Plants that move pallets and platforms of up to 5,000 lb between fixed roller conveyors still use fork trucks, which need a driver, wide aisles and care at every handover. They need a driverless vehicle with a powered roller deck that docks at a station, takes a load from either end, carries it and hands it on. People work in the same aisles. Nobody may be run over or caught, and no load may run off, even if it reaches the deck's end with the rollers still pushing.

The floors are indoor concrete, often dusty. Magnetic guide tape, RFID tags and 24 V floor charging plates are already laid. Station rollers stand 711 mm high and can be adjusted. Charging from a 120 V socket must also be possible.

The maker is a small conveyor and steel fabrication shop. It has two fitters for final assembly and no money for dies or moulds.

| Target | Value |
|---|---|
| Payload | 2,268 kg (5,000 lb) |
| Load base, stiff | 1,219 x 1,219 mm pallet, up to 1,250 wide x 2,000 long |
| Roller tops above floor | 711 mm |
| Length x width x height | at most 2,550 x 2,000 x 1,500 mm |
| Turning room | circle of 3.2 m |
| Empty mass | at most 1,550 kg |
| Travel speed, laden | at least 0.65 m/s |
| Laden braking distance, tyre friction 0.35 | at most 0.5 m |
| Transfer speed | at least 8 m/min |
| Floor steps | up to 5 mm |
| Laden travel between charges | 1 hour |
| Safety | ISO 3691-4 |
| Volume | 30 a year |
| Works cost | at most US$55,000 |

**Design reasoning**

**What the brief asks of the structure**

I take 1,270 kg as the empty mass, so the laden vehicle is 3,538 kg, or 34.7 kN. Three cases size it: a laden stop on dust, a load coming aboard an empty vehicle, and a load striking the end stop under power.

**1. Turning in 3.2 m: two drive wheels at mid-length**

A steered wheel at one end and fixed wheels at the other would turn about the fixed pair. With those 742 from the middle, the far corner sweeps about 2.1 m, a 4.2 m circle. Two separately driven wheels at mid-length turn the vehicle about its centre. Its furthest corner then sweeps 1.45 m. Four swivel castors stand near the corners. Each is rated at 2,000 kg, so two on a diagonal can carry everything. Twin wheels roll round the swivel where one wide wheel would scrub.

**2. Grip: sprung drive wheels**

Rigid drive wheels between castors would hang free over a hollow. Each drive therefore sits on an arm with a coil spring.
- Rate: 81,500 x 10⁴ / (8 x 66³ x 10) = 35.4 N/mm. Compressed by 65, the spring gives 2.3 kN.
- The lever of 375 to 190 makes that 4.5 kN at the tyre. The module's weight adds about 0.4, giving 4.9 kN.
- A stop at 0.8 m/s² needs 3,538 x 0.8 = 2,830 N. The pivots are 55 above the floor, so braking in the worse direction takes 55/190 of that off the tyres. Friction needed: 2,830 / (9,850 - 819) = 0.31.

Both arms point the same way, so both tyres keep equal grip. Hard stops allow about 11 mm up and 12 down.

**3. Traction**

At 2% rolling drag, an estimate, each wheel needs 347 N x 0.127 m = 44 N m. A 700 W servo motor through 50:1 gives 105 rated and 300 peak. The gearbox takes 250 and 400. Two taper roller bearings carry the wheel, so the gearbox's output carries torque only.

**4. A low base with the deck on four mounts**

Carrying the base walls up to the deck would add about 200 kg of 12 mm plate. Four mounts and two box beams weigh about 95 kg. The base stays 302 high, and the deck mounts stand almost over the castors, so the payload's path is short. The chain-side rail overhangs the cabinet on two 10 mm outriggers. Half the payload on one gives 11,100 x 155 / 45,375 = 38 MPa.

**5. Rollers**

Fifteen tubes of 63.5 x 3 at 152.4 pitch put at least seven under a pallet. Each carries 3.2 kN, and its bending stress is 3,178 x (1,525/4 - 1,219/8) / 8,237 = 88 MPa. The hexagon axles are bolted to the chain rail and float in the plain rail, so weld distortion doesn't bind them.

**6. One gearmotor, driving in the middle**

At 8% drag, an estimate, the payload needs 57 N m. Motorised rollers would need about 7 N m from each of the eight under a pallet, and fifteen motors with their controls. I expect that to cost more. One 560 W worm gearmotor gives 83 N m at 45 rpm, or 9 m/min. Its chain wraps the seventh and eighth rollers, and short loops pass the drive outwards. The busiest loop feeds seven rollers; driven from one end, it would feed fourteen. Four jack screws lift the motor by up to 10 mm as the chain wears.

**7. Stops that hold a driven load**

A slip hub set to 120 N m limits the rollers' push to 3,780 N. With 25.5 J of motion and a blade stiffness of 2,400 N/mm, the peak is 15.5 kN. I design for 16 kN.
- Shaft, 40 journal, struck at roller height: 16,000 x 174 / 6,283 + 16,000 / 1,257 = 456 MPa with the thrust, so quenched and tempered 42CrMo4.
- Blade, 20 thick: about 430 MPa above the shaft's nose, so 450 HB wear plate.

The blade stands 72 above the rollers. A 750 N actuator gives at least 27 N m and swings it in 2.1 s. Both ends use the same assembly, turned half round.

**8. People, power and cables**

A safety scanner watches each end, and the safety controller selects its field by measured speed. The toe guards run 7 mm above the floor. Four 12 V 62 Ah lead-acid blocks give 24 V, 124 Ah; lithium would cost more. They lie in two trays on full-extension slides. The traction motors' cables leave with slack for the arm's travel, pass lined bulkhead windows and enter the cabinet through two ducts. An isolator cuts batteries, charger and floor collector together.

**Making thirty a year**

- Most frames, guards and brackets: S235 (toe guards S355), laser cut, folded where needed, welded and powder coated. No dies are needed.
- End members: 8 mm S355MC, folded.
- Beams, braces, fork pockets, roller tubes and axles: sawn stock.
- Pins, hubs, wheel axles and stop shafts: turned; all but the hubs are then ground.
- Drive springs: coiled.
- Guide strips: HDPE bar, sawn and countersunk.
- Cabinet: DC01 sheet, with an aluminium back plate that spreads the drives' heat.
- Bought: castors, wheels, gearboxes, motors, bearings, chains, sprockets, actuators, slides and all electrical units.

**Assembly and service**

1. Weld and coat the base; fit the battery slides.
2. Build the drive modules on a bench, pin them in and draw up the springs with their long screws.
3. Fit castors, floor sensors, charger and battery trays, then covers, toe guards and scanners.
4. Hang the cabinet and fit its wired back plate.
5. Bolt on mounts and deck; fit the load stops.
6. Lay in the rollers, mount the gearmotor and close the chains.
7. Fit the operator post, then guards and docking sensors; connect the cables.

Each wheel comes off with six screws. On the plain side they are reached through a window behind the side panel; the cabinet side has no window, so that wheel is worked on from above or below.

**Check against the brief**

- Payload 2,268 kg: not shown. Outriggers and castors hold it by the sums above, but half of it on one roller, as a stiff pallet tips aboard, would give 309 MPa, over S235's 235. How the rollers share it must be worked out, or their tubes thickened, before the load test.
- Load base: met; 1,402 between guides, 2,259 between blades.
- Roller tops: met, 711.2.
- Size: met, 2,299 x 1,778 x 1,334.
- Turning circle: met, 2.91 m.
- Empty mass: met at 1,270 kg, to be weighed.
- Travel speed: met, 0.76 m/s.
- Braking: 0.762² / 1.6 = 0.36 m at a friction of 0.31; met by calculation, response time not included; the 0.14 m left allows 0.18 s, to be checked against scanner and drive data.
- Transfer speed: met, 9 m/min.
- 5 mm steps: missed at a crawl. Wheel travel suffices; the toe guards clear one by 7 - 5 = 2 mm, less the castors' squeeze and wear, still to be measured. But a laden vehicle can't climb one from rest. Two castors need about 4.1 kN and dusty tyres grip 3.1 to 3.8, depending on direction. It must arrive moving, at an estimated 300 mm/s; to be tested. After a stop against a step, the PLC must back the vehicle off 500 mm, with the rear scanner watching, and run it up again; that routine isn't in the model yet. Reaching 300 mm/s in that length takes 0.3² / (2 x 0.5) = 0.09 m/s², and the castors have room to swing round. Close to a station it may only creep, so the buyer must be asked to grind any step there to a ramp; until that is agreed, the miss stays open.
- One hour: about 1.9 h estimated, from 950 W and 60% of 2,976 Wh; to be tested.
- No load running off: the stops' shafts (456 of about 650 MPa yield) and blades (430 of about 1,100) bear 16 kN by calculation. The 2,400 N/mm behind that load isn't shown; it, the bearings and the end members must be worked out before the test.
- Nobody run over or caught, ISO 3691-4: not shown. Scanner fields in turns, gaps at docking and the safety functions' performance levels come first, then tests.
- Charging from 120 V: met; 28.8 V x 25 A = 720 W from a 1,800 W inlet. Tape, tags and floor plates: sensors and collector are fitted, to be tested.
- 30 a year: no dedicated tooling is needed; whether two fitters can keep up is to be tested.
- Cost: not costed; quotes and shop hours are still to be added up. Laser-cut plate, one conveyor motor, lead-acid batteries and identical end assemblies serve it.

**What the grip costs**

The springs leave only about 2.6 kN of the empty weight on the castors, most of it on the cabinet side. Half a payload on the end roller tips with 11.1 x 0.395 = 4.4 kN m, against about 1.8 holding. Station rollers must therefore be set level with the empty deck or up to 3 mm higher. With the station's last roller 1,220 from the vehicle's middle, a stiff 1,219 pallet then balances on the station until its nose is 610 from the middle, inside the castors at 672. A station set too low will lift the far castors. So no station may be used until its rollers are locked at the right height against each empty vehicle that docks there, and a full load has passed both ways without lifting the far castors.

design.py (build123d, millimetres) builds the pieces and their assembly, and ends with product, the parts list, where each made piece names the folder of its shop programs. Part 1 of 5:

FILE: design.py
"""Roller-deck guided vehicle for 2,268 kg: two sprung drive wheels, four twin castors, a chain-driven roller deck and two load stops.

x lies along the rollers, with the cabinet at -x; y lies along the vehicle, with the operator post at the near end, -y.
"""

import math
from functools import cache

from build123d import *


RIGHT, LEFT, FAR, NEAR, UP, DOWN = (1, 0, 0), (-1, 0, 0), (0, 1, 0), (0, -1, 0), (0, 0, 1), (0, 0, -1)
PITCH = {4: 0.7, 5: 0.8, 6: 1, 8: 1.25, 10: 1.5, 12: 1.75, 14: 2, 16: 1.5, 20: 1.5, 22: 1.5, 35: 1.5}  # fine from M16: glands, buttons, lock nut
CLEAR = {4: 4.5, 5: 5.5, 6: 6.6, 8: 9, 10: 11, 12: 13.5, 14: 15.5}  # ISO 273 clearance holes
BEND_R = {2: 2, 3: 3, 4: 4, 5: 5, 6: 8, 8: 10}  # inside radius for each thickness


def grid(a, b, about=(0, 0)):
    """The four corners of a rectangle, a and b to each side of a point."""
    return [(about[0] + i * a, about[1] + j * b) for i in (-1, 1) for j in (-1, 1)]


def pair(a, b):
    return [(-a, b), (a, b)]


def polar(r, degrees):
    return (r * math.cos(math.radians(degrees)), r * math.sin(math.radians(degrees)))


def ring(d, count, start=0):
    return [polar(d / 2, start + k * 360 / count) for k in range(count)]


PAYLOAD = 2268  # kg

# ---- Base weldment
BASE_X, BASE_Y, BASE_LOW = 675, 935, 22
WALL, END_TOP, SIDE_TOP = 12, 257, 260
BAY_X, BAY_Y = BASE_X - WALL, BASE_Y - WALL
CORNER_X, CORNER_Z = 28, 50  # the end plates' cropped lower corners
HOUSE_Y, HOUSE_TOP, HATCH_T = 573, 299, 3  # the raised middle, 302 high with its two hatches
HATCH_SCREW_Y = (76, 229, 558)  # under gaps between the rollers, for a straight driver
HANDHOLD_L, HANDHOLD_W, HATCH_HANDHOLDS = 110, 32, pair(590, -104)
BULKHEAD_T, DRIVE_BAY = 10, 235
CABLE_WAY_Z, CABLE_WAY_X, CABLE_WAY_L, CABLE_WAY_H = 200, -275, 150, 56  # the window in each bulkhead
DUCT_Y, DUCT_Z, DUCT_D = 495, 215, 80  # cable holes from the base into the cabinet
DUCT_SLOTS, DUCT_LEADS = [(0, 0), *ring(56, 10)], (18, 7, 5, 5, 8, 12, 10, 10, 9, 8, 6)  # each cable's place in a duct's membrane, and its size
POCKET_Y, POCKET_Z, POCKET_W, POCKET_H, POCKET_WALL, POCKET_R = 345, 110, 190, 90, 6, 12  # 7 x 3 inch fork pockets
POCKET_PLAY_W, POCKET_PLAY_H = 3.2, 2  # takes tube at the limits of EN 10219; the fillet weld closes it
TOP_Z, TOP_T = 252, 15
TOP_Y, TOP_L = (HOUSE_Y + BAY_Y) / 2, BAY_Y - HOUSE_Y
COVER_W, COVER_L, COVER_T, COVER_SCREWS = 840, TOP_L - 6, 3, pair(400, -68) + pair(400, 140)
BAY_WINDOW_W, BAY_WINDOW_L, BAY_WINDOW_Y = 668, 204, 695  # under each cover
MAT_W, MAT_T = 600, 3
PANEL_Y, PANEL_LOW, PANEL_T, PANEL_SCREWS = 566, 50, 3, pair(490, 80) + pair(170, 80) + pair(170, 250)
WHEEL_WINDOW_L, WHEEL_WINDOW_H = 240, 120  # behind the side panel, for the wheel screws

# ---- Toe guards and foot guards
TOE_T, TOE_LOW, TOE_TOP, TOE_CORNER_Y, TOE_TIP_Y = 6, 7, 48, 997, 1108
TOE_X = BASE_X + TOE_T
TOE_EAR_Y, TOE_EAR_TOP, TOE_BOLTS = 856, 105, [(-880, 42), (-880, 86)]
TOE_ANGLE = math.degrees(math.atan2(TOE_TIP_Y - TOE_CORNER_Y, TOE_X))
FACING_T, FACING_L = 6, 672
FOOT_T, FOOT_LOW, FOOT_OUT, FOOT_Y = 20, 10, 235, 818
TAB_T, TAB_W, TAB_TOP, TAB_BOLT_Z = 10, 64, 115, (58, 94)

# ---- Twin castors, 2 x 200 x 50; crowned treads let them swivel under the payload, and they stand as near the ends as they can swing
CASTOR_X, CASTOR_Y, CASTOR_D, CASTOR_W, CASTOR_GAP, CASTOR_TRAIL, CASTOR_CROWN = 465, 742, 200, 50, 4, 70, 3
CASTOR_H, CASTOR_PLATE_T = TOP_Z - TOP_T, 11
CASTOR_BOLTS = grid(80, 60)  # standard 200 x 160 castor plate
CASTOR_ARCH_W, CASTOR_ARCH_Z = 236, 186  # where the wheels swing through the outer bulkheads

# ---- Drive modules, measured along the axle from the swing arm's outer face
WHEEL_D, WHEEL_W, TYRE_T, WHEEL_AT, WHEEL_DISC = 254, 76, 20, 105, 14
AXLE_Z, ARM_X, ARM_T = WHEEL_D / 2, 466, 20  # leaves 89 between the axle's end and the side plate, through which the wheel comes off
PIVOT_Y, PIVOT_Z, SPRING_Y, SPRING_X = -190, 55, 185, ARM_X + 27  # both arms point the same way from low pivots, so both tyres keep the same grip in a stop
ARM_HUB_R, ARM_NOSE_R, ARM_TAIL_H = 80, 32, 30
BOSS_D, BOSS_L, BUSH_BORE, BUSH_D, BUSH_L, BUSH_FLANGE, BUSH_GRIP = 40, 140, 20, 23, 21.5, 1.5, 0.04  # PTFE-lined bushes, which run dry
LUG_T, LUG_SINK, LUG_GAP = 15, BUSH_BORE + 1.6, BOSS_L + 2 * BUSH_FLANGE + 0.6
CLEVIS_W, CLEVIS_H, CLEVIS_T, CLEVIS_Z, CLEVIS_BOLTS = 252, 92, 10, 68, grid(110, 28)
PIN_D, PIN_GRIP = BUSH_BORE - 0.04, LUG_GAP + 2 * LUG_T  # f7
HOLDER_L, HOLDER_W, HOLDER_T, HOLDER_AT = 60, 20, 5, 16  # DIN 15058 axle holder: it lies in a slot of the pin, which then can neither turn nor creep out
HOLDER_SCREWS, PIN_SLOT_W, PIN_FLAT = pair(18, HOLDER_AT), HOLDER_T + 0.4, HOLDER_AT - HOLDER_W / 2
# The springs press the tyres down hard enough for a laden stop on dusty concrete, and leave the empty vehicle standing on all four castors.
# A station's rollers are set level with the empty deck or up to 3 higher, so that a load comes down between the castors.
SEAT_Z, SEAT_T, SPRING_L, SPRING_FREE, SPRING_D, SPRING_WIRE, SPRING_COILS = 77, 12, 185, 250, 76, 10, 10  # active coils, between two closed ends
SHELF_Z, SPRING_GAP, POST_D = SEAT_Z + SEAT_T + SPRING_L, 24, 45
POST_L, POST_THREAD, DROOP_L = SPRING_L - SPRING_GAP, 52, 2 * SPRING_GAP + SEAT_T  # the droop screw is so long that the spring is slack before it leaves its thread
ARM_BUMP, ARM_DROOP = 3.45, -3.55  # degrees to the hard stops: 12 each way at the wheel
HUB_D, HUB_FLANGE_D, HUB_FLANGE_T, HUB_IN, HUB_OUT, HUB_BORE = 90, 140, 14, -24, 78, 60
HUB_BOLTS, WHEEL_BOLTS, MOTOR_BOLTS = ring(116, 6), ring(72, 6), ring(130, 4, 45)
TAPER_BORE, TAPER_D, TAPER_W, TAPER_IN, TAPER_OUT = 40, 68, 19, 9, 49  # two 32008, back to back
CUP_SEAT, CONE_SEAT = TAPER_D - 0.04, TAPER_BORE + 0.02  # P7 and m5
SEAL_BORE, SEAL_D, SEAL_W = 50, 72, 8
AXLE_END, AXLE_END_D, AXLE_THREAD, AXLE_THREAD_AT, AXLE_FLANGE_D, AXLE_FLANGE_T, SPIGOT_D, SPIGOT_L = -86, 30, 35, -22, 96, 16, 45, 10
AXLE_FACE, RELIEF_W = WHEEL_AT - WHEEL_DISC / 2, 3.15
KEY_W, KEY_H, KEY_DEPTH = 8, 7, 4  # DIN 6885 A
AXLE_KEY_L, AXLE_KEY_AT = 56, -54  # two opposite keys: 32 MPa on their flanks at the rated torque, 61 under the brake
REDUCER_END, MOTOR_END, BRAKE_END, ENCODER_END = -164, -294, -330, -356
TRACTION_RATIO, MOTOR_SOCKETS, BRAKE_SOCKET, SOCKET_Z, SOCKET_L = 50, (-224, -264), -312, 68, 34

# ---- Batteries, charger and floor sensors
BEARER_X, BEARER_W, BEARER_T = 265, 50, 10
BATTERY_L, BATTERY_W, BATTERY_H, BATTERY_X = 280, 264, 97, 190  # front-terminal blocks, lying on their sides
BATTERY_POST_Y, BATTERY_POST_Z, BATTERY_POST_H = -98, 25, 8
TRAY_W, TRAY_H, TRAY_T, TRAY_FRONT, TRAY_BACK, TRAY_FRONT_T = 278, 110, 3, 380, -425, 6  # 0 is between the batteries; each tray slides out behind the side panel
TRAY_BAY, TRAY_WINDOW_W, TRAY_WINDOW_H = HOUSE_Y - DRIVE_BAY - 2 * BULKHEAD_T, TRAY_W + 6, TRAY_H + 6
TRAY_X, TRAY_Y, TRAY_Z = BASE_X - TRAY_FRONT - TRAY_FRONT_T, (DRIVE_BAY + HOUSE_Y) / 2, 170
TRAY_SCREWS = pair(101, 80)
SLIDE_L, SLIDE_H, SLIDE_T, SLIDE_SHEET, SLIDE_STOP, SLIDE_Z = 800, 76, 19, 2.5, 6, 46  # two telescopic slides carry each 51 kg tray right out to their stops
SLIDE_FRONT, SLIDE_BOLTS, SLIDE_SCREWS = BAY_X - TRAY_X, [(x, 0) for x in (-409, -160, 90, 340)], [(x, 0) for x in (-385, 0, 360)]
SHIM_T = (TRAY_BAY - TRAY_W) / 2 - SLIDE_T  # shims are added or left out to suit the weldment
STRAP_T, STRAP_W, STRAP_STUDS = 3, 40, pair(164, 0)
STRAP_PAD_FREE, STRAP_PAD_T, SIDE_PAD_FREE, SIDE_PAD_T = 10, 7, 6, 4  # foam as cut, and as squeezed above and round each battery: it takes up the cases' tolerance
FUSE_Y, FUSE_SCREWS, FUSE_STUDS, FUSE_H = 78, pair(42, 0), pair(20, 0), 34
PLUG_X, PLUG_L, PLUG_W, PLUG_H, PLUG_SCREWS, PLUG_LEADS = -402, 40, 84, 30, pair(52, 0), (-30, 30)
SOCKET_PLATE_L, SOCKET_PLATE_T = 60, 8
SOCKET_X = TRAY_X + TRAY_BACK - 2 - PLUG_L / 2
SKID_Y, SKID_T, SKID_SLEEVE_D = 860, 6, 12
GUIDE_SCREWS, READER_X, READER_SCREWS = pair(92, 0), 180, pair(48, 0)
CENTRE_W, CENTRE_Z, CENTRE_T = 220, 70, 8
CHARGER_SCREWS, COLLECTOR_SCREWS = grid(76, 70), grid(70, 30)

# ---- Safety scanners
SCAN_PLATE_W, SCAN_PLATE_H, SCAN_PLATE_T, SCAN_Z = 310, 176, 8, 139
SCAN_SCREWS, SCAN_CRADLE_SCREWS, SCAN_CABLE_Z, SCAN_CABLE_HOLE = grid(139, 57), pair(28, 11), 53, 20
HOOP_D, HOOP_R, HOOP_Z, HOOP_LEG, HOOP_BACK, HOOP_THREAD = 12, 96, 57, 83, 12, 34
SCANNER_W, SCANNER_Y, SCANNER_SCREW_Y, SCANNER_SCREW_Z, WINDOW_LOW, WINDOW_TOP = 102, -85, (-62, -100), 26, -22, 12
CRADLE_T, CRADLE_Z, CRADLE_H, CRADLE_ROOT_Y = 3, 14, 50, -30  # ahead of their roots the cheeks pass above the window, and leave it its whole 275 degrees

# ---- Deck frame
MOUNT_X, MOUNT_Y, MOUNT_T, MOUNT_WEB_T, MOUNT_W, MOUNT_L = 550, 742, 12, 10, 190, 140
MOUNT_BOLTS, PAD_W, PAD_L, PAD_BOLTS = grid(66, 48), 90, 184, grid(26, 76)
RAIL_Y, RAIL_LOW, RAIL_H, RAIL_W, RAIL_T = 1140, 605, 150, 50, 5
RAIL_TOP, PLAIN_X, CHAIN_X = RAIL_LOW + RAIL_H, 720, -825
DECK_X = (PLAIN_X + CHAIN_X) / 2  # the middle between the rails, where the load stops stand
RAIL_END_T, RAIL_END_HOLE_X, RAIL_END_HOLE_Z = 12, 28, (-41, 0, 41)
BEAM_W, BEAM_H, BEAM_WALL, BEAM_FROM, BEAM_TO = 100, 150, 6, -670, 765
BEAM_Z = RAIL_LOW - BEAM_H
MOUNT_H = BEAM_Z - TOP_Z - 3 * MOUNT_T
OUTRIGGER_T, OUTRIGGER_X, OUTRIGGER_LOW = 10, -845, 440
OUTRIGGER_Y = MOUNT_Y + (BEAM_W + OUTRIGGER_T) / 2
CORBEL_X, CORBEL_H = CHAIN_X - RAIL_W + 5, 6  # the outrigger's seat runs on under the rail's whole flange and its rib
RAIL_COVER_T, RAIL_COVER_LEG, RAIL_COVER_SCREWS = 3, 30, [(-18, y) for y in (-900, -300, 300, 900)]  # screwed from below
BRACE_Y, BRACE_W, BRACE_H, BRACE_WALL = (-380, 0, 380), 50, 70, 4
MEMBER_Y, MEMBER_L, MEMBER_T, MEMBER_LOW, MEMBER_FLANGE = 1030, 1620, 8, 487, 62
TIE_T, TIE_Y, TIE_W, TIE_H = 5, 985, 81, 50
TIE_STUD_L, TIE_STUDS = 25, pair(155, 0)  # to both sides of the load sensor

# ---- Rollers and chains
ROLLERS, ROLLER_PITCH, ROLLER_D, ROLLER_WALL, CONVEYOR_H = 15, 152.4, 63.5, 3, 711.2
AXLE_FLOAT = 4  # each axle is bolted to the chain rail and floats in the plain rail, which may stand 4 nearer or 6 further off
HEX, HEX_L, HEX_THREAD = 17.46, PLAIN_X - CHAIN_X - AXLE_FLOAT, 24  # 11/16 inch axles
AXLE_BOLT_HOLE, FLOAT_SCREW_D, FLOAT_SCREW_L = 10.5, 12, 15
ROLLER_X, ROLLER_Z, ROLLER_L = CHAIN_X + HEX_L / 2, CONVEYOR_H - ROLLER_D / 2, HEX_L - 16
ROLLER_Y = [(k - ROLLERS // 2) * ROLLER_PITCH for k in range(ROLLERS)]
CHAIN_PITCH, CHAIN_ROLLER, CHAIN_INNER, CHAIN_PLATE, CHAIN_H, CHAIN_PIN, CHAIN_W = 19.05, 12.07, 11.68, 1.9, 16.1, 5.72, 22.7  # ISO 606 12B-1
TEETH, TOOTH_T, SPROCKET_D = 16, 11.1, 106
PITCH_R, ROW_X = CHAIN_PITCH / 2 / math.sin(math.pi / TEETH), (-796, -764)
DRIVEN = 6  # the drive chain wraps the two rollers after this many
GUARD_T, GUARD_LOW, GUARD_SCREW_Y = 3, 611, (-1094, -303, 580, 1094)
GUARD_TOP, GUARD_SCREW_X = RAIL_TOP + GUARD_T, CHAIN_X - 28
ROLLER_SLOT_D, SKIRT_SCREWS = ROLLER_D + 6, [(y + ROLLER_PITCH / 2, 709) for y in ROLLER_Y[:-1]]  # skirt and pan leave 3 all round each roller
PAN_T, PAN_H = 3, 116
STRIP_T, STRIP_H, STRIP_Z = 19, 36, 740
STRIP_MITRE = 60  # the lead-in is as flat as the saw cuts it
STRIP_LEAD, STRIP_SINK = STRIP_T * math.tan(math.radians(STRIP_MITRE)), 11.3
STRIP_SCREW_Y = [206 * k for k in range(-5, 6)]

# ---- Conveyor drive
DRIVE_Y = ROLLER_Y[DRIVEN] + ROLLER_PITCH / 2
DRIVE_Z = ROLLER_Z + math.sqrt((13 * CHAIN_PITCH) ** 2 - (ROLLER_PITCH / 2) ** 2)  # 13 links in each rising run
GEARBOX_X, GEARBOX_W, GEARBOX_L, GEARBOX_LOW, GEARBOX_TOP, WORM_Z, WORM_RATIO = -900, 112, 104, -75, 95, 50, 40
GEARBOX_SCREWS, GEARBOX_SHAFT_D, GEARBOX_SHAFT_L, GEARBOX_KEY_L, GEARBOX_KEY_AT, SPROCKET_SCREW_AT = grid(40, 36), 25, 112, 32, 91, 24
SLIP_TORQUE, SLIP_D, SLIP_SEAT_D, SLIP_COLLAR_D = 120, 68, 44, 56  # N m: the sprocket slips before the armature's momentum can drive a load into a blade
DC_MOTOR_D, DC_FLANGE_D, DC_MOTOR_END, DC_BRAKE_END = 130, 150, -325, -445
BED_X, BED_W, BED_L, BED_T, LEDGE_Z, LEDGE_T = -921, 174, 194, 8, 760, 12
CHAIN_TAKE_UP = 10  # the jack screws lift the gearmotor so far as its chain wears
BED_Z, JACKS, JACK_L = DRIVE_Z + GEARBOX_LOW - BED_T, grid(64, 74), 95 + CHAIN_TAKE_UP
BACK_T, BACK_H, BACK_BOLTS, GUSSET_T = 8, 124, grid(32, 42), 8
HOOD_X, HOOD_W, HOOD_T, HOOD_H, HOOD_FOOT, HOOD_HEAD, HOOD_SCREW_X, HOOD_SCREW_Y = -818, 68, 2, 277, 128, 66, 13, (-90, 90)
HOOD_COVER_INSET, HOOD_COVER_SCREWS = 8, [(0, 250), *pair(92, 32)]
HOOD_SLOT_W, SHUTTER_T, SHUTTER_W, SHUTTER_FOOT = 64, 3, 2 * HOOD_FOOT - 16, 45
HOOD_SLOT_Z = DRIVE_Z + CHAIN_TAKE_UP - (HOOD_SLOT_W - SLIP_COLLAR_D) / 2 + 1  # clears the slip hub at its highest
HOOD_STAY_W, HOOD_STAY_T = 24, 8
HOOD_STAY_Y = DRIVE_Y + HOOD_FOOT + HOOD_STAY_W / 2  # on the side away from the motor, so that the hood lifts straight off

# ---- Load stops; 0 is the shaft, on the end member's outer face
STOP_Z, STOP_SHAFT_D, STOP_SWING = 537, 40, 90
MEMBER_HOLE_D = STOP_SHAFT_D + 6  # the shaft's way through the end member, behind its bearing
# The payload meets a blade (2,400 N/mm) at 150 mm/s while the slip hub lets the rollers push with 3,780 N.
STOP_LOAD = 16000  # N: 445 MPa in the shaft's journal, 210 in the blade's weld, 430 in the blade
BLADE_T, BLADE_Y = 20, 99.5
BLADE = [(23, -30), (53, 66), (53, 196), (33, 246)]
NOSE_D, NOSE_BEVEL, NOSE_SPIGOT_D = 56, 10, 32  # the shaft's nose butts on the blade's back, and a groove weld fills its bevel; the spigot is welded and dressed flush
LEVER_SEAT_D, SHOULDER_Y, SHOULDER_R = 52, 56, 4  # the lever is welded to the nose, so that no weld lies on the journal
BEARING_PAD_T, KEEPER_T, SHAFT_HEAD_L, SHAFT_GROOVE_D = 20, 10, 14, 32  # a forked keeper behind the shaft's head leads the load's thrust into the deck beam
STOP_SHAFT_IN = MEMBER_Y - MOUNT_Y - BEAM_W / 2 - BEARING_PAD_T
LEVER_T, LEVER_Y, LEVER_R, LEVER_L, LEVER_HUB, LEVER_ANGLE, CRANK_ANGLE = 8, 59, 53, 135, 36, -40, -55
FLANGE_BOLTS, FLANGE_L, FLANGE_W, FLANGE_T, FLANGE_H = pair(72, 0), 175, 100, 15, 36  # UCFL208
RING_D, RING_END, RING_SCREW_AT, RING_SCREWS = 51.8, 51.2, 43.2, (-30, -150)
ARC_T, ARC_R, ARC_W, ARC_BOLTS = 4, 125, 48, pair(114, -30)
REAR_PIN, ACTUATOR_Y, EYE_W, STROKE = (-202, -8), 87, 19.6, 75
EYE_SEAT, ACTUATOR_PIN_D, ACTUATOR_LUG_T, LUG_SCREW_Z = ACTUATOR_Y - 10, 10, 12, (-20, 20)
ROD_BOSS_D, ROD_BOSS_T = 20, EYE_SEAT - LEVER_Y - LEVER_T
ROD_PIN, ROD_PIN_DOWN = polar(LEVER_R, CRANK_ANGLE), polar(LEVER_R, CRANK_ANGLE - STOP_SWING)
ACTUATOR_L = math.dist(REAR_PIN, ROD_PIN)
ACTUATOR_TILT = math.degrees(math.atan2(ROD_PIN[1] - REAR_PIN[1], ROD_PIN[0] - REAR_PIN[0]))
BRACKET_X, BRACKET_T, BRACKET_FOOT, BRACKET_ARM, BRACKET_H, BRACKET_Z = -222, 6, 98, 108, 76, -12
BRACKET_BOLTS = grid(24, 22, (-278, BRACKET_Z))
JUNCTION_X, JUNCTION_SCREWS, JUNCTION_GLANDS, JUNCTION_SOCKETS = -420, pair(83, 0), (-60, -31), (-3, 19, 41, 63)
LOAD_SENSOR_Y, LOAD_SENSOR_SCREWS, LOAD_LEAD_Z, GROMMET_D = 1010, pair(60, 0), 17, 10
STATION_X, STATION_Z, STATION_L, STATION_H, STATION_D, STATION_T = -652, -9, 280, 86, 58, 2
STATION_HOLES, STATION_LID_SCREWS, STATION_SCREWS = (-88, -28, 31, 90), grid(131, 34), pair(112, 0)
STATION_GLAND_L, SOUNDER_D, CONTACT_W = 66, 20, 29
BUTTON_HOLE = 22.3  # IEC 60947 22 mm operators

# ---- Cabinet and operator box; 0 is the middle of the back's lower edge
SHEET, FRAME_T, FRAME_W, DOOR_D, DOOR_INSET = 2, 6, 20, 16, 4
GASKET_FREE, GASKET_T = 6, 4  # foam as cut, and as the door squeezes it
LATCH_SLEEVE_L = DOOR_D - SHEET + GASKET_T
CABINET_Z, CABINET_L, CABINET_H, CABINET_D = 28, 1550, 485, 202
CABINET_LATCHES, CABINET_HOOK_Y = pair(635, 413), (-500, 500)
HANG_Z = 415  # a second pair of hooks, so much higher, keeps the unlatched door upright until it is lifted off
CABINET_BOLTS = [(y, z) for y in (-690, 0, 690) for z in (45, 195)]
CLINCH_D, EARTH_STUD, EARTH_SCREW = 8.7, (750, 120), (-97, -100)  # hole for M6 clinch nuts and standoffs; the earth points of cabinet and base
STANDOFF_L, STANDOFFS = 12, [(y, z) for y in (-708, 70, 708) for z in (70, 375)]
BOARD_L, BOARD_LOW, BOARD_H, BOARD_T, DIN_Z, DIN_L, DIN_SCREW_Y = 1450, 34, 356, 6, 312, 1340, (-645, -215, 215, 645)
DIN_MODULES = {  # place along the rail, width, height, depth
    "Branch breakers": (-600, 108, 85, 70), "Control supply": (-512, 60, 125, 115), "PLC": (-320, 190, 118, 105), "Safety controller": (-120, 90, 110, 115),
    "Network switch": (-40, 45, 110, 90), "Relay bank": (170, 110, 90, 75), "Terminal strip": (450, 260, 60, 50), "Mains breaker": (620, 36, 85, 70),
    "Branch fuses": (50, 108, 85, 70), "Charge fuses": (272, 72, 85, 70), "Speed monitor": (-195, 54, 110, 115), "Brake relay": (-448, 54, 110, 115)}
PANEL_UNITS = {  # places along the plate, width, height, depth
    "Contactor": ((-570, -670, 640), 56, 80, 70), "Servo drive": ((-270, 270), 190, 110, 62), "Conveyor controller": ((-30,), 130, 100, 55), "Precharge unit": ((-410,), 56, 80, 50)}
UNIT_Z, UNIT_EAR, PLUG_PITCH = 110, 8, 48
GLAND_PLATE_T, ISOLATOR_L, ISOLATOR_STUDS = 6, 45, pair(12, 0)
GLAND_PLATES = {  # middle x and z, width, height, then x, z and thread of each entry
    "outer": ((-163, 274), 76, 296, [(0, 108, 20), (18, 74, 16), (-18, 74, 16), (-16, 28, 20), (18, -14, 16), (-18, -14, 16), (0, -84, 22)]),
    "inner": ((-79, 165), 58, 276, [(0, -100, 22), (0, -55, 16), (0, -10, 22), (0, 50, 16), (0, 100, 20)]),
    "far": ((-142, 321), 112, 228, [(x, z, 20 if (x, z) == (24, -66) else 16) for x in (-30, 24) for z in (66, 22, -22, -66)])}
NEAR_GLANDS, FAR_GLANDS, INLET = [(-163, 93), (-163, 38), (-32, 33)], [(-141, 165), (-169, 101)], (-110, 56)
INLET_SCREWS = grid(30, 26)
BOX_X, BOX_Y, BOX_Z, BOX_L, BOX_H, BOX_D = -836, -664, 1043, 276, 258, 136
BOX_LATCHES, BOX_HOOK_Y, BOX_SCREWS = [(0, 228)], (-80, 80), grid(110, 100, (0, BOX_H / 2))
BOX_GLANDS, RADIO_AT = [(-70, -36), (-70, 4)], (-70, 12)
DISPLAY_Z, DISPLAY_W, DISPLAY_H, DISPLAY_SCREWS = 135, 138, 112, grid(61, 48)
LEGEND_X, LEGEND_Z, LEGEND_W, LEGEND_H, LEGEND_T, SWITCH_Z = -89, 124, 61, 218, 1.5, (203, 141, 82, 36)
MAST_T, MAST_W, MAST_FLANGE, MAST_FOOT_T, MAST_NECK = 6, 152, 50, 8, 1032
MAST_BOLT_Y, MAST_HOLE_Z, MAST_FOOT_IN, MAST_FOOT_OUT, MAST_FOOT_L = (-46, 0, 46), (820, 885, 950), 42, 46, MAST_W + 14
BUNDLE = [(-906, -682, 950), (-906, -682, 670), (-916, -850, 478)]  # the corners of the box's two cables, on their way to the cabinet
WRAP_D, WRAP_T, WRAP_W, WRAP_PITCH, WRAP_TURNS, WRAP_FROM = 22, 1.2, 15, 22, 8, 20
TRUNK_D, TRUNK_X, TRUNK_IN, TRUNK_PITCH, CABLE_TIE_Z = 13, -BASE_X - 22, 116, 20, (330, 250)  # each junction block's two cables, where they drop past the base's corner

# ---- Docking sensors on the chain rail
OPTIC_X, OPTIC_Y, OPTIC_Z, OPTIC_W, OPTIC_D, OPTIC_H, OPTIC_T = -1000, 905, 705, 90, 84, 155, 3
OPTIC_SLOT_X, OPTIC_BOLTS, OPTIC_LENS_Z = (24, 66), pair(18, 105), 115
ARM_Z, OPTIC_ARM_T, OPTIC_ARM_H, OPTIC_ARM_SCREWS = 727, 8, 36, (28, 46)
OPTIC_ARM_Y = OPTIC_Y - OPTIC_W / 2 + OPTIC_T + OPTIC_ARM_T
EYE_X, EYE_Y, EYE_Z, EYE_T, EYE_BRACKET_W, EYE_SCREW_Z = -906, 1092, 740, 5, 46, 712
EYE_SCREWS, EYE_BRACKET_SCREWS, EYE_AXIS = pair(17, 0), (-12, 12), 20

# Every screw that has no nylon-insert nut or lock nut goes in with medium-strength threadlocker.
FASTENERS = {  # standard, thread, length
    "Castor bolt": ("ISO4017", 12, 25), "Hub screw": ("ISO4762", 8, 45), "Wheel screw": ("ISO4017", 10, 30), "Motor screw": ("ISO4762", 8, 25),
    "Holder screw": ("ISO4017", 8, 16), "Droop screw": ("ISO4017", 12, 110), "Slide bolt": ("ISO4762", 6, 16), "Slide screw": ("ISO7380", 6, 8),
    "Clevis bolt": ("ISO4017", 10, 20), "Tray nut": ("ISO7040", 6, 0), "Socket screw": ("ISO4762", 6, 12), "Axle bolt": ("ISO4762", 10, 25),
    "Skid screw": ("ISO7380", 8, 16), "Floor sensor screw": ("ISO7380", 5, 20), "Floor sensor nut": ("ISO7040", 5, 0),
    "Charger screw": ("ISO4762", 6, 12), "Collector screw": ("ISO4762", 6, 16), "Cover screw": ("ISO7380", 6, 12), "Hatch screw": ("ISO7380", 6, 12),
    "Panel screw": ("ISO7380", 6, 12), "Toe guard bolt": ("ISO4017", 10, 16), "Foot guard bolt": ("ISO4017", 10, 20), "Scanner plate screw": ("ISO4762", 8, 20),
    "Hoop nut": ("ISO4032", 12, 0), "Hoop back nut": ("ISO4032", 12, 0), "Cradle screw": ("ISO4762", 6, 10), "Scanner screw": ("ISO4762", 5, 10), "Cabinet bolt": ("ISO7380", 10, 12),
    "Back plate screw": ("ISO7380", 6, 16), "Rail screw": ("ISO7380", 5, 8), "Unit screw": ("ISO4762", 5, 10), "Gland plate screw": ("ISO7380", 5, 8),
    "Inlet screw": ("ISO7380", 5, 10), "Earth screw": ("ISO4762", 6, 8), "Earth nut": ("ISO7040", 6, 0), "Mount bolt": ("ISO4017", 12, 25), "Pad bolt": ("ISO4017", 12, 25),
    "Rail cover screw": ("ISO7380", 6, 12), "Skirt screw": ("ISO7380", 6, 12),
    "Guard screw": ("ISO7380", 5, 8), "Guard cap bolt": ("ISO4017", 10, 16), "Strip screw": ("ISO10642", 5, 25), "Strip bolt": ("ISO10642", 5, 30), "Strip nut": ("ISO7040", 5, 0),
    "Ledge bolt": ("ISO4017", 8, 25), "Ledge nut": ("ISO7040", 8, 0), "Jack screw": ("ROD", 12, JACK_L), "Jack lock nut": ("ISO4032", 12, 0), "Jack nut": ("ISO4032", 12, 0), "Bed nut": ("ISO4032", 12, 0),
    "Gearbox screw": ("ISO4762", 8, 20), "Sprocket set screw": ("ISO4026", 6, 12), "Hood screw": ("ISO7380", 6, 10), "Hood cover screw": ("ISO7380", 6, 10), "Stay screw": ("ISO7380", 5, 16),
    "Bearing bolt": ("ISO4017", 14, 45), "Bearing nut": ("ISO7040", 14, 0), "Rear bearing bolt": ("ISO4017", 14, 40), "Bearing set screw": ("ISO4026", 8, 8),
    "Arc bolt": ("ISO4017", 8, 12), "Bracket bolt": ("ISO4017", 8, 16), "Lug screw": ("ISO4762", 6, 16),
    "Junction screw": ("ISO4762", 5, 12), "Load sensor screw": ("ISO4762", 5, 10), "Station screw": ("ISO7380", 6, 10), "Station lid screw": ("ISO7380", 4, 10),
    "Post bolt": ("ISO4762", 8, 25), "Post nut": ("ISO7040", 8, 0), "Box screw": ("ISO7380", 6, 16), "Box nut": ("ISO7040", 6, 0), "Display screw": ("ISO7380", 4, 8),
    "Optic arm screw": ("ISO4762", 5, 16), "Optic hood screw": ("ISO7380", 6, 10), "Optic bolt": ("ISO4017", 6, 12),
    "Eye bracket screw": ("ISO4762", 5, 10), "Eye screw": ("ISO4762", 5, 12)}


# ================================================================ Features that many pieces use

def block(x, y, z, mode=Mode.ADD):
    """A box between two values on each axis."""
    with Locations((sum(x) / 2, sum(y) / 2, sum(z) / 2)):
        Box(abs(x[1] - x[0]), abs(y[1] - y[0]), abs(z[1] - z[0]), mode=mode)


def at(point, way):
    """A place whose z points that way."""
    return Location(Plane(origin=point, z_dir=way))


def boss(start, way, d, length, mode=Mode.ADD):
    with Locations(at(start, way)):
        Cylinder(d / 2, length, align=(Align.CENTER, Align.CENTER, Align.MIN), mode=mode)


def holes(plane, spots, d, reach=25):
    """Holes that reach so far to both sides of a plane. A hole at a thread's own diameter is tapped."""
    with Locations(plane), Locations(*spots):
        Cylinder(d / 2, 2 * reach, mode=Mode.SUBTRACT)


def blind_taps(plane, spots, d, depth):
    """Blind tapped holes, drilled three pitches deeper than the thread."""
    holes(plane, spots, d, depth)
    holes(plane, spots, round(d - PITCH[d], 1), depth + 3 * PITCH[d])


def mirrored(half):
    """An outline from its right half."""
    return half + [(-a, b) for a, b in reversed(half)]


def chamfered(points):
    """An outline in which each point that has a third number is broken by a chamfer of that size."""
    out = []
    for before, (a, b, *size), after in zip(points[-1:] + points, points, points[1:] + points):
        ways = [(Vector(*p[:2]) - Vector(a, b)).normalized() for p in (before, after)]
        out += [(a + w.X * size[0], b + w.Y * size[0]) for w in ways] if size else [(a, b)]
    return out


def turned(*points, axis=Axis.Z, mode=Mode.ADD):
    """Revolves a section of (radius, place along the axis)."""
    with BuildSketch(Plane.XZ if axis == Axis.Z else Plane.XY) as section:
        Polygon(*chamfered(list(points)), align=None)
    revolve(section.sketch, axis, mode=mode)


def folded(plane, points, t):
    """The section of a bent sheet: one face runs through the points, and the metal lies to their left."""
    points = [Vector(*p) for p in points]
    ways = [(b - a).normalized() for a, b in zip(points, points[1:])]
    lefts = [Vector(-w.Y, w.X) for w in ways]
    other = [p + (a + b) * t / (1 + a.dot(b)) for p, a, b in zip(points, lefts[:1] + lefts, lefts + lefts[-1:])]
    with BuildSketch(plane) as section:
        Polygon(*points, *reversed(other), align=None)
        for p, q, a, b in zip(points[1:], other[1:], ways, ways[1:]):
            outside, inside = (p, q) if a.cross(b).Z > 0 else (q, p)
            fillet(section.vertices().sort_by_distance(outside)[0], BEND_R[t] + t)
            fillet(section.vertices().sort_by_distance(inside)[0], BEND_R[t])
    return section.sketch


def slab(plane, width, height, t, radius, about=(0, 0), mode=Mode.ADD):
    """A rectangle with round corners, t thick from the plane."""
    with BuildSketch(plane) as outline, Locations(about):
        RectangleRounded(width, height, radius)
    extrude(outline.sketch, amount=t, mode=mode)


def hexagon(plane, flats, t, mode=Mode.ADD):
    with BuildSketch(plane) as outline:
        RegularPolygon(flats / 2, 6, major_radius=False)
    extrude(outline.sketch, amount=t, mode=mode)


def box_tube(width, height, wall, length):
    """Rectangular tube along x, about its middle."""
    slab(Plane.YZ.offset(-length / 2), width, height, length, 2 * wall)
    slab(Plane.YZ.offset(-length / 2), width - 2 * wall, height - 2 * wall, length, wall, mode=Mode.SUBTRACT)


# ================================================================ Standard fasteners

ACROSS_FLATS = {5: 8, 6: 10, 8: 13, 10: 16, 12: 18, 14: 21}
NUT_H = {5: 4.7, 6: 5.2, 8: 6.8, 12: 10.8, 14: 12.8}
WASHER_T = {8: 1.6, 12: 2.5}  # ISO 7089


@cache
def make_fastener(name):
    standard, d, length = FASTENERS[name]
    with BuildPart() as piece:
        if standard in ("ISO4032", "ISO7040"):
            hexagon(Plane.XY, ACROSS_FLATS[d], NUT_H[d])
            if standard == "ISO7040":
                turned((0, 0), (0.47 * ACROSS_FLATS[d], 0), (0.47 * ACROSS_FLATS[d], NUT_H[d] + 0.3 * d, 0.1 * d), (0, NUT_H[d] + 0.3 * d))
            Hole(d / 2)
        else:
            turned((0, 0), (d / 2, 0), (d / 2, -length, 0.6), (0, -length))
        if standard == "ISO4017":
            hexagon(Plane.XY, ACROSS_FLATS[d], {6: 4, 8: 5.3, 10: 6.4, 12: 7.5, 14: 8.8}[d])
        elif standard == "ISO4762":
            head, key = {5: (8.5, 4), 6: (10, 5), 8: (13, 6), 10: (16, 8)}[d]
            turned((0, 0), (head / 2, 0), (head / 2, d, d / 10), (0, d))
            hexagon(Plane.XY.offset(d), key, -0.55 * d, Mode.SUBTRACT)
        elif standard == "ISO7380":
            head, key = {4: (7.6, 2.5), 5: (9.5, 3), 6: (10.5, 4), 8: (14, 5), 10: (17.5, 6)}[d]
            turned((0, 0), (head / 2, 0), (head / 2, 0.1 * d), (0.42 * head, 0.32 * d), (0.24 * head, 0.55 * d), (0, 0.55 * d))
            hexagon(Plane.XY.offset(0.55 * d), key, -0.33 * d, Mode.SUBTRACT)
        elif standard == "ISO10642":
            turned((0, 0), (1.12 * d, 0), (d / 2, -0.62 * d), (0, -0.62 * d))
            hexagon(Plane.XY, 0.6 * d, -0.4 * d, Mode.SUBTRACT)
        elif standard == "ISO4026":
            hexagon(Plane.XY, d / 2, -0.4 * d, Mode.SUBTRACT)
    return piece.part


def make_shoulder_screw(d, length):
    """ISO 7379; 0 is the shoulder's seat."""
    head, high, thread, reach, key = {10: (16, 7, 8, 13, 5), 12: (18, 9, 10, 16, 6)}[d]
    with BuildPart() as screw:
        turned((0, -reach), (thread / 2, -reach, 0.6), (thread / 2, 0), (d / 2 - 0.02, 0), (d / 2 - 0.02, length), (head / 2, length), (head / 2, length + high, 0.6), (0, length + high))
        hexagon(Plane.XY.offset(length + high), key, -0.6 * high, Mode.SUBTRACT)
    return screw.part


def make_sleeve(d, bore, length):
    with BuildPart() as sleeve:
        turned((bore / 2, 0), (d / 2, 0), (d / 2, length), (bore / 2, length))
    return sleeve.part


def make_grommet(hole, wall):
    """Lines a hole in a wall that runs from z = 0; its barb is pushed through."""
    r, lip = hole / 2, 2
    with BuildPart() as grommet:
        turned((r - lip, -lip, 0.5), (r + lip, -lip, 1), (r + lip, 0), (r, 0), (r, wall), (r + 0.8, wall), (r - 0.5, wall + lip), (r - lip, wall + lip, 0.5))
    return grommet.part


def make_duct_grommet():
    """Its membrane closes the duct round the cables."""
    with BuildPart() as grommet:
        add(make_grommet(DUCT_D, WALL - BOARD_X))
        boss((0, 0, 0), UP, DUCT_D - 2, 2)
        for (y, z), d in zip(DUCT_SLOTS, DUCT_LEADS):
            holes(Plane.XY, [(-y, z)], d + 0.2, 3)
    return grommet.part


def make_window_trim():
    """Lines a bulkhead's cable window, as a grommet does."""
    with BuildPart() as trim:
        for z, more, t, taper in ((0, 6, -2, 0), (0, 0, BULKHEAD_T, 0), (BULKHEAD_T, 1.6, 2, 33)):
            with BuildSketch(Plane.XY.offset(z)):
                SlotOverall(CABLE_WAY_L + more, CABLE_WAY_H + more)
            extrude(amount=t, taper=taper)
        with BuildSketch():
            SlotOverall(CABLE_WAY_L - 4, CABLE_WAY_H - 4)
        extrude(amount=2 * BULKHEAD_T, both=True, mode=Mode.SUBTRACT)
    return trim.part


def make_clinch_nut():
    with BuildPart() as nut:
        turned((3, -0.9), (CLINCH_D / 2, -0.9), (CLINCH_D / 2, 0), (5.5, 0), (5.5, 4), (3, 4))
    return nut.part


def make_stud(length=16):
    with BuildPart() as piece:
        turned((0, 0), (3, 0), (3, length, 0.6), (0, length))
    return piece.part


def make_panel_nut(d, flats, high):
    with BuildPart() as nut:
        hexagon(Plane.XY, flats, high)
        Hole(d / 2)
    return nut.part


def key_outline(plane, length):
    with BuildSketch(plane) as outline:
        SlotOverall(length, KEY_W, rotation=90)
    return outline.sketch


def make_key(length):
    """Lies along z, with its underside on y = 0."""
    with BuildPart() as key:
        extrude(key_outline(Plane.XZ, length), amount=-KEY_H)
    return key.part


# ================================================================ Base

def side_plate():
    """What both sides of the base have: the raised middle, fork pockets, and threads for hatch and toe guards."""
    with BuildPart() as plate:
        with BuildSketch(Plane.YZ):
            Polygon(*mirrored([(BAY_Y - 20, BASE_LOW), (BAY_Y, BASE_LOW + CORNER_Z), (BAY_Y, SIDE_TOP), (HOUSE_Y, SIDE_TOP), (HOUSE_Y, HOUSE_TOP)]), align=None)
            with Locations(*pair(POCKET_Y, POCKET_Z + POCKET_PLAY_H / 2)):
                RectangleRounded(POCKET_W + POCKET_PLAY_W, POCKET_H + POCKET_PLAY_H, POCKET_R - 1, mode=Mode.SUBTRACT)
        extrude(amount=WALL)
        holes(Plane.YZ, [spot for y, z in TOE_BOLTS for spot in pair(y, z)], 10)
        blind_taps(Plane.XY.offset(HOUSE_TOP), [(WALL / 2, end * y) for y in HATCH_SCREW_Y for end in (-1, 1)], 6, 12)
    return plate.part


def make_plain_side():
    """Its windows, for both battery trays with their slides and for the wheel, lie behind the side panel."""
    with BuildPart() as plate:
        add(side_plate())
        for y, z in pair(TRAY_Y, TRAY_Z):
            slab(Plane.YZ, TRAY_WINDOW_W, TRAY_WINDOW_H, WALL, 4, (y, z + TRAY_H / 2 + 1), Mode.SUBTRACT)
            slab(Plane.YZ, TRAY_BAY - 4, SLIDE_H + 2, WALL, 3, (y, z + SLIDE_Z), Mode.SUBTRACT)
        slab(Plane.YZ, WHEEL_WINDOW_L, WHEEL_WINDOW_H, WALL, 40, (0, AXLE_Z), Mode.SUBTRACT)
        holes(Plane.YZ, PANEL_SCREWS, 6)
    return plate.part


def make_cabinet_side():
    with BuildPart() as plate:
        add(side_plate())
        holes(Plane.YZ, [(y, CABINET_Z + z) for y, z in CABINET_BOLTS] + [spot for z in TAB_BOLT_Z for spot in pair(FOOT_Y, z)], 10)
        holes(Plane.YZ, pair(DUCT_Y, DUCT_Z), DUCT_D)
    return plate.part


def make_end_plate():
    face = Plane.XZ.shift_origin((0, 0, SCAN_Z))
    with BuildPart() as plate:
        with BuildSketch(Plane.XZ):
            Polygon(*mirrored([(BASE_X - CORNER_X, BASE_LOW), (BASE_X, BASE_LOW + CORNER_Z), (BASE_X, END_TOP)]), align=None)
        extrude(amount=WALL)
        holes(face, SCAN_SCREWS, 8)
        holes(face, grid(HOOP_R, HOOP_Z), 28)  # room for the hoops' nuts
        holes(face, [(0, SCAN_CABLE_Z)], SCAN_CABLE_HOLE + 4)
    return plate.part


def bulkhead():
    with BuildPart() as plate:
        with BuildSketch(Plane.XZ):
            Polygon(*mirrored([(BAY_X, BASE_LOW), (BAY_X, HOUSE_TOP)]), align=None)
            with Locations((CABLE_WAY_X, CABLE_WAY_Z)):
                SlotOverall(CABLE_WAY_L, CABLE_WAY_H, mode=Mode.SUBTRACT)
        extrude(amount=BULKHEAD_T)
        holes(Plane.XZ, [(TRAY_X + x, TRAY_Z + SLIDE_Z) for x, _ in SLIDE_BOLTS], CLEAR[6])
    return plate.part


def make_bulkhead():
    """Closes the drive bay; the near one carries both clevises."""
    with BuildPart() as plate:
        add(bulkhead())
        holes(Plane.XZ, [(side * (ARM_X - ARM_T / 2) + x, CLEVIS_Z + z) for side in (-1, 1) for x, z in CLEVIS_BOLTS], 10)
    return plate.part


def make_outer_bulkhead():
    with BuildPart() as plate:
        add(bulkhead())
        for spot in pair(CASTOR_X, 0):
            slab(Plane.XZ, CASTOR_ARCH_W, 2 * CASTOR_ARCH_Z, BULKHEAD_T, 30, spot, Mode.SUBTRACT)
    return plate.part


def make_fork_pocket():
    with BuildPart() as tube:
        box_tube(POCKET_W, POCKET_H, POCKET_WALL, 2 * BASE_X)
    return tube.part


def make_top_plate():
    """Carries two castors below and two deck mounts above; its window leads to the floor sensors and the scanner's lead."""
    with BuildPart() as plate:
        block((-BAY_X, BAY_X), (-TOP_L / 2, TOP_L / 2), (0, TOP_T))
        slab(Plane.XY, BAY_WINDOW_W, BAY_WINDOW_L, TOP_T, 12, (0, TOP_Y - BAY_WINDOW_Y), Mode.SUBTRACT)
        for side in (-1, 1):
            holes(Plane.XY, [(side * CASTOR_X + x, TOP_Y - CASTOR_Y + y) for x, y in CASTOR_BOLTS] + [(side * MOUNT_X + x, TOP_Y - MOUNT_Y + y) for x, y in MOUNT_BOLTS], 12)
        holes(Plane.XY, COVER_SCREWS, 6)
    return plate.part


def make_bay_cover():
    with BuildPart() as cover:
        slab(Plane.XY, COVER_W, COVER_L, COVER_T, 4)
        holes(Plane.XY, COVER_SCREWS, CLEAR[6])
    return cover.part


def make_mat():
    with BuildPart() as mat:
        slab(Plane.XY, MAT_W, COVER_L, MAT_T, 3)
    return mat.part


HATCH_SCREWS = [spot for y in HATCH_SCREW_Y for spot in pair(BASE_X - WALL / 2, HOUSE_Y / 2 - y)]


def make_hatch():
    """One of two, 18 kg each, which are drawn out on the plain side."""
    with BuildPart() as hatch:
        slab(Plane.XY, 2 * BASE_X, HOUSE_Y - 1, HATCH_T, 4)
        with BuildSketch():
            with Locations((0, HOUSE_Y / 2 - 70)), GridLocations(24, 0, 7, 1):
                SlotOverall(90, 8, rotation=90)  # vents over the charger
            with Locations(*HATCH_HANDHOLDS):
                SlotOverall(HANDHOLD_L, HANDHOLD_W, rotation=90)
        extrude(amount=HATCH_T, mode=Mode.SUBTRACT)
        holes(Plane.XY, HATCH_SCREWS, CLEAR[6])
    return hatch.part


SIDE_PANEL_SCREWS = PANEL_SCREWS + [(end * TRAY_Y + y, TRAY_Z + z) for end in (-1, 1) for y, z in TRAY_SCREWS]  # four of them hold the battery trays


def make_side_panel():
    top = HOUSE_TOP + HATCH_T
    with BuildPart() as panel:
        slab(Plane.YZ, 2 * PANEL_Y, top - PANEL_LOW, PANEL_T, 4, (0, (top + PANEL_LOW) / 2))
        for spot in pair(POCKET_Y, POCKET_Z):
            slab(Plane.YZ, POCKET_W - 2 * POCKET_WALL, POCKET_H - 2 * POCKET_WALL, PANEL_T, POCKET_WALL, spot, Mode.SUBTRACT)
        holes(Plane.YZ, SIDE_PANEL_SCREWS, CLEAR[6])
    return panel.part


def make_bearer():
    with BuildPart() as bar:
        block((-BEARER_W / 2, BEARER_W / 2), (-TOP_L / 2, TOP_L / 2), (0, BEARER_T))
        holes(Plane.XY, [(0, TOP_Y - SKID_Y)], 8)
    return bar.part


def make_centre_plate():
    with BuildPart() as plate:
        block((-CENTRE_W / 2, CENTRE_W / 2), (-DRIVE_BAY, DRIVE_BAY), (0, CENTRE_T))
        holes(Plane.XY, CHARGER_SCREWS + COLLECTOR_SCREWS + [EARTH_SCREW], 6)
    return plate.part

def make_toe_guard():
    """A shallow V ahead of the end face, with an ear on each side of the base. 0 is under the vehicle's end."""
    ear, corner = BASE_Y - TOE_EAR_Y, BASE_Y - TOE_CORNER_Y
    with BuildPart() as guard:
        extrude(folded(Plane.XY.offset(TOE_LOW), [(-TOE_X, ear), (-TOE_X, corner), (0, BASE_Y - TOE_TIP_Y), (TOE_X, corner), (TOE_X, ear)], TOE_T), amount=TOE_EAR_TOP - TOE_LOW)
        with BuildSketch(Plane.YZ):
            Polygon((-10, TOE_TOP), (30, TOE_EAR_TOP), (-300, TOE_EAR_TOP), (-300, TOE_TOP), align=None)
        extrude(amount=TOE_X, both=True, mode=Mode.SUBTRACT)
        holes(Plane.YZ, [(BASE_Y + y, z) for y, z in TOE_BOLTS], CLEAR[10], TOE_X)
    return guard.part


def make_toe_facing():
    with BuildPart() as facing:
        slab(Plane.XZ, FACING_L, TOE_TOP - TOE_LOW, FACING_T, 2)
    return facing.part


def make_foot_guard():
    """An open wedge that keeps feet from the cabinet's end; 0 is the middle of the edge that is welded to its tab."""
    half = TAB_W / 2
    with BuildPart() as guard:
        with BuildSketch() as outline:
            Polygon((0, half), (-FOOT_OUT, half), (-FOOT_OUT, -18), (-12, -118), (-12, -half), (0, -half), align=None)
            Polygon((-38, 4), (-208, 4), (-38, -72), align=None, mode=Mode.SUBTRACT)
            fillet(outline.vertices().filter_by_position(Axis.X, -FOOT_OUT - 1, -30), 5)
        extrude(amount=FOOT_T / 2, both=True)
    return guard.part


def make_foot_tab():
    with BuildPart() as tab:
        slab(Plane.YZ, TAB_W, TAB_TOP - TOE_LOW, -TAB_T, 3, (0, (TAB_TOP + TOE_LOW) / 2))
        holes(Plane.YZ, [(0, z) for z in TAB_BOLT_Z], CLEAR[10])
    return tab.part


# ================================================================ Castors

def make_castor_plate():
    under = CASTOR_H - CASTOR_PLATE_T
    with BuildPart() as plate:
        slab(Plane.XY.offset(under), 200, 160, CASTOR_PLATE_T, 12)
        turned((0, under), (52, under), (52, under - 10), (14, under - 10), (14, under - 16), (22, under - 16), (22, under - 21), (0, under - 21))  # race and kingpin
        holes(Plane.XY.offset(under), CASTOR_BOLTS, CLEAR[12])
    return plate.part


def make_castor_fork():
    top, axle, inside = CASTOR_H - CASTOR_PLATE_T - 10.05, (CASTOR_TRAIL, CASTOR_D / 2), CASTOR_W + CASTOR_GAP
    with BuildPart() as fork:
        for side in (-1, 1):
            with BuildSketch(Plane.YZ.offset(side * (inside + 4))):
                Polygon((-34, top - 6), (34, top - 6), (axle[0] + 20, axle[1] + 17), (axle[0] - 20, axle[1] - 17), align=None)
                with Locations(axle):
                    Circle(27)
            extrude(amount=4, both=True)
            hexagon(Plane.YZ.offset(side * (inside + 8)).shift_origin((side * (inside + 8), *axle)), 28, side * 4)
        boss((-inside, *axle), RIGHT, 20, 2 * inside)
        for x in (-inside, 0, inside):  # spacers
            boss((x - CASTOR_GAP / 2 + 0.1, *axle), RIGHT, 30, CASTOR_GAP - 0.2)
        slab(Plane.XY.offset(top - 11), 2 * inside + 20, 100, 11, 14)
        turned((0, top), (14.05, top), (14.05, top - 5.9), (22.5, top - 5.9), (22.5, top - 11), (0, top - 11), mode=Mode.SUBTRACT)
    return fork.part


def make_castor_wheel():
    r, w = CASTOR_D / 2, CASTOR_W / 2
    half = [(r - CASTOR_CROWN, w), (r - 24, w), (r - 28, 6), (28, 6), (26, w), (10.05, w)]
    with BuildPart() as wheel:
        with BuildSketch(Plane.XZ):
            with BuildLine():
                Polyline(*half, *[(a, -b) for a, b in reversed(half)])
                ThreePointArc((r - CASTOR_CROWN, -w), (r, 0), half[0])
            make_face()
        revolve(axis=Axis.Z)
    return wheel.part


# ================================================================ Drive modules, with z on the axle and x along the vehicle

AXLE_PROFILE = [
    (0, AXLE_END), (AXLE_END_D / 2 - 0.01, AXLE_END, 1), (AXLE_END_D / 2 - 0.01, AXLE_THREAD_AT), (AXLE_THREAD / 2, AXLE_THREAD_AT, 1.2),
    (AXLE_THREAD / 2, TAPER_IN - TAPER_W + 1 - RELIEF_W), (AXLE_THREAD / 2 - 1.2, TAPER_IN - TAPER_W + 1 - RELIEF_W), (AXLE_THREAD / 2 - 1.2, TAPER_IN - TAPER_W + 1),
    (CONE_SEAT / 2, TAPER_IN - TAPER_W + 1, 1), (CONE_SEAT / 2, TAPER_OUT + TAPER_W), (SEAL_BORE / 2, TAPER_OUT + TAPER_W, 1), (SEAL_BORE / 2, AXLE_FACE - AXLE_FLANGE_T),
    (AXLE_FLANGE_D / 2, AXLE_FACE - AXLE_FLANGE_T, 1), (AXLE_FLANGE_D / 2, AXLE_FACE, 1), (SPIGOT_D / 2 - 0.08, AXLE_FACE), (SPIGOT_D / 2 - 0.08, AXLE_FACE + SPIGOT_L, 1), (0, AXLE_FACE + SPIGOT_L)]
HUB_OUTSIDE = [(HUB_D / 2, HUB_IN, 1), (HUB_D / 2, 0), (HUB_FLANGE_D / 2, 0, 1), (HUB_FLANGE_D / 2, HUB_FLANGE_T, 1), (HUB_D / 2, HUB_FLANGE_T), (HUB_D / 2, HUB_OUT, 1)]
HUB_INSIDE = [(SEAL_D / 2, HUB_OUT, 1), (SEAL_D / 2, HUB_OUT - SEAL_W), (CUP_SEAT / 2, HUB_OUT - SEAL_W, 0.5), (CUP_SEAT / 2, TAPER_OUT), (HUB_BORE / 2, TAPER_OUT),
              (HUB_BORE / 2, TAPER_IN), (CUP_SEAT / 2, TAPER_IN), (CUP_SEAT / 2, HUB_IN, 1)]
BOSS_PROFILE = [(BUSH_D / 2, -BOSS_L / 2, BUSH_FLANGE), (BOSS_D / 2, -BOSS_L / 2), (BOSS_D / 2, BOSS_L / 2), (BUSH_D / 2, BOSS_L / 2, BUSH_FLANGE)]
PIN_PROFILE = [(0, -12), (PIN_D / 2, -12, 1), (PIN_D / 2, PIN_GRIP + 3, 1), (0, PIN_GRIP + 3)]
POST_PROFILE = [(0, 0), (POST_D / 2, 0, 1), (POST_D / 2, POST_L), (10, POST_L), (10, POST_L + SEAT_T + 6, 1), (0, POST_L + SEAT_T + 6)]


def make_swing_arm():
    top, end, pivot = SEAT_Z - AXLE_Z, SPRING_Y + 36, Vector(PIVOT_Y, PIVOT_Z - AXLE_Z)
    with BuildPart() as arm:
        with BuildSketch():
            Circle(ARM_HUB_R)
            with Locations(pivot):
                Circle(ARM_NOSE_R)
            Polygon(pivot + polar(ARM_NOSE_R, 122), pivot + polar(ARM_NOSE_R, 276), (end, top - ARM_TAIL_H), (end, top), (SPRING_Y - 50, top), polar(ARM_HUB_R, 40), polar(ARM_HUB_R, 122), align=None)
        extrude(amount=-ARM_T)
        holes(Plane.XY, [(0, 0)], HUB_D + 0.4)
        holes(Plane.XY, [pivot], BOSS_D + 0.4)
        holes(Plane.XY, HUB_BOLTS, CLEAR[8])
    return arm.part


def make_pivot_boss():
    with BuildPart() as piece:
        turned(*BOSS_PROFILE)
    return piece.part


def make_pivot_bush():
    """Drawn free. Pressed into the boss's H7 bore, which is reamed after welding, it closes to its nominal bore and leaves the pin 0.04."""
    r, bore = (BUSH_D + BUSH_GRIP) / 2, (BUSH_BORE + BUSH_GRIP) / 2
    with BuildPart() as bush:
        turned((bore, BUSH_FLANGE, 0.8), (15, BUSH_FLANGE), (15, 0), (r, 0), (r, BUSH_FLANGE - BUSH_L, 0.5), (bore, BUSH_FLANGE - BUSH_L))
    return bush.part


def make_pivot_pin():
    """0 is the inboard lug's outer face."""
    with BuildPart() as pin:
        turned(*PIN_PROFILE)
        with Locations((0, PIN_FLAT, -HOLDER_T / 2)):
            Box(PIN_D, PIN_D, PIN_SLOT_W, align=(Align.CENTER, Align.MIN, Align.CENTER), mode=Mode.SUBTRACT)
    return pin.part


def make_axle_holder():
    with BuildPart() as holder:
        slab(Plane.XY, HOLDER_L, HOLDER_W, -HOLDER_T, 2, (0, HOLDER_AT))
        holes(Plane.XY, HOLDER_SCREWS, CLEAR[8])
    return holder.part


def make_pivot_lug():
    root = CLEVIS_T - DRIVE_BAY - PIVOT_Y
    with BuildPart() as lug:
        with BuildSketch() as outline:
            Polygon((root, -28), (32, -26), (32, 30), (root, 52), align=None)
            fillet(outline.vertices().group_by(Axis.X)[-1], 18)
        extrude(amount=LUG_T)
        with Locations(Plane.XY.reverse()):
            CounterSinkHole(BUSH_BORE / 2, LUG_SINK / 2, LUG_T, 90)
        holes(Plane.XY, HOLDER_SCREWS, 8)
    return lug.part


def make_clevis_back():
    """With two lugs it makes a clevis, which is reamed in line on the bench and then bolted to the bulkhead."""
    with BuildPart() as back:
        slab(Plane.XZ, CLEVIS_W, CLEVIS_H, -CLEVIS_T, 6)
        holes(Plane.XZ, CLEVIS_BOLTS, CLEAR[10])
    return back.part


def make_spring_seat():
    with BuildPart() as seat:
        slab(Plane.XY, SPRING_D + 24, SPRING_D + 4, SEAT_T, 6, (-10, 0))
        with BuildSketch():
            SlotOverall(23, 17, rotation=90)  # swings along the droop screw's sleeve
        extrude(amount=SEAT_T, mode=Mode.SUBTRACT)
    return seat.part


def make_spring_shelf():
    with BuildPart() as shelf:
        block((-45, 45), (-45, DRIVE_BAY - SPRING_Y), (0, SEAT_T))
        fillet(shelf.edges().filter_by(Axis.Z).group_by(Axis.Y)[0], 15)
        holes(Plane.XY, [(0, 0)], 20.4)
    return shelf.part


def make_spring_post():
    """Guides the spring; its end is the bump stop, and the washer on the sleeved screw in it the droop stop."""
    with BuildPart() as post:
        turned(*POST_PROFILE)
        blind_taps(Plane.XY, [(0, 0)], 12, POST_THREAD)
    return post.part


def make_drive_spring():
    return make_sleeve(SPRING_D, SPRING_D - 2 * SPRING_WIRE, SPRING_L)


def make_hub_housing():
    with BuildPart() as housing:
        turned(*HUB_OUTSIDE, *HUB_INSIDE)
        holes(Plane.XY, HUB_BOLTS, CLEAR[8])
    return housing.part


def make_wheel_axle():
    with BuildPart() as axle:
        turned(*AXLE_PROFILE)
        for side in (-1, 1):
            extrude(key_outline(Plane((0, side * (AXLE_END_D / 2 - KEY_DEPTH), AXLE_KEY_AT), RIGHT, NEAR), AXLE_KEY_L), amount=-side * KEY_H, mode=Mode.SUBTRACT)
        holes(Plane.XY.offset(AXLE_FACE), WHEEL_BOLTS, 10)
    return axle.part


def make_taper_cup():
    with BuildPart() as cup:
        turned((27.55, 0), (TAPER_D / 2, 0, 1), (TAPER_D / 2, 14.5), (31.55, 14.5))
    return cup.part


def make_taper_cone():
    """The inner ring with its rollers and cage."""
    with BuildPart() as cone:
        turned((TAPER_BORE / 2, 0, 1), (24, 0), (24, 1.45), (27.9, 1.45), (31.9, 15.95), (26.5, 17), (26.5, TAPER_W), (TAPER_BORE / 2, TAPER_W, 1))
    return cone.part


def make_hub_seal():
    r = SEAL_D / 2 + 0.1  # its rubber jacket is oversize, as DIN 3760 has it
    with BuildPart() as seal:
        turned((r, 0, 0.5), (r, SEAL_W), (SEAL_BORE / 2 + 1, SEAL_W), (SEAL_BORE / 2, 3), (SEAL_BORE / 2, 2), (27.5, 2), (28, 6), (34, 6), (34, 0))
    return seal.part


def make_axle_nut():
    with BuildPart() as nut:
        turned((AXLE_THREAD / 2, 0), (22, 0), (26, -2), (26, -8), (AXLE_THREAD / 2, -8))
        with PolarLocations(26, 4):
            Box(4, 5, 20, mode=Mode.SUBTRACT)
    return nut.part


def make_wheel_centre():
    r, w, disc = WHEEL_D / 2 - TYRE_T, WHEEL_W / 2, WHEEL_DISC / 2
    with BuildPart() as centre:
        turned((SPIGOT_D / 2, -disc, 1), (r - 16, -disc), (r - 10, -w), (r, -w), (r, w), (r - 10, w), (r - 16, disc), (SPIGOT_D / 2, disc))
        holes(Plane.XY, WHEEL_BOLTS, CLEAR[10])
    return centre.part


def make_tyre():
    r, w = WHEEL_D / 2, WHEEL_W / 2
    with BuildPart() as tyre:
        turned((r - TYRE_T, -w), (r, -w, 4), (r, w, 4), (r - TYRE_T, w))
    return tyre.part
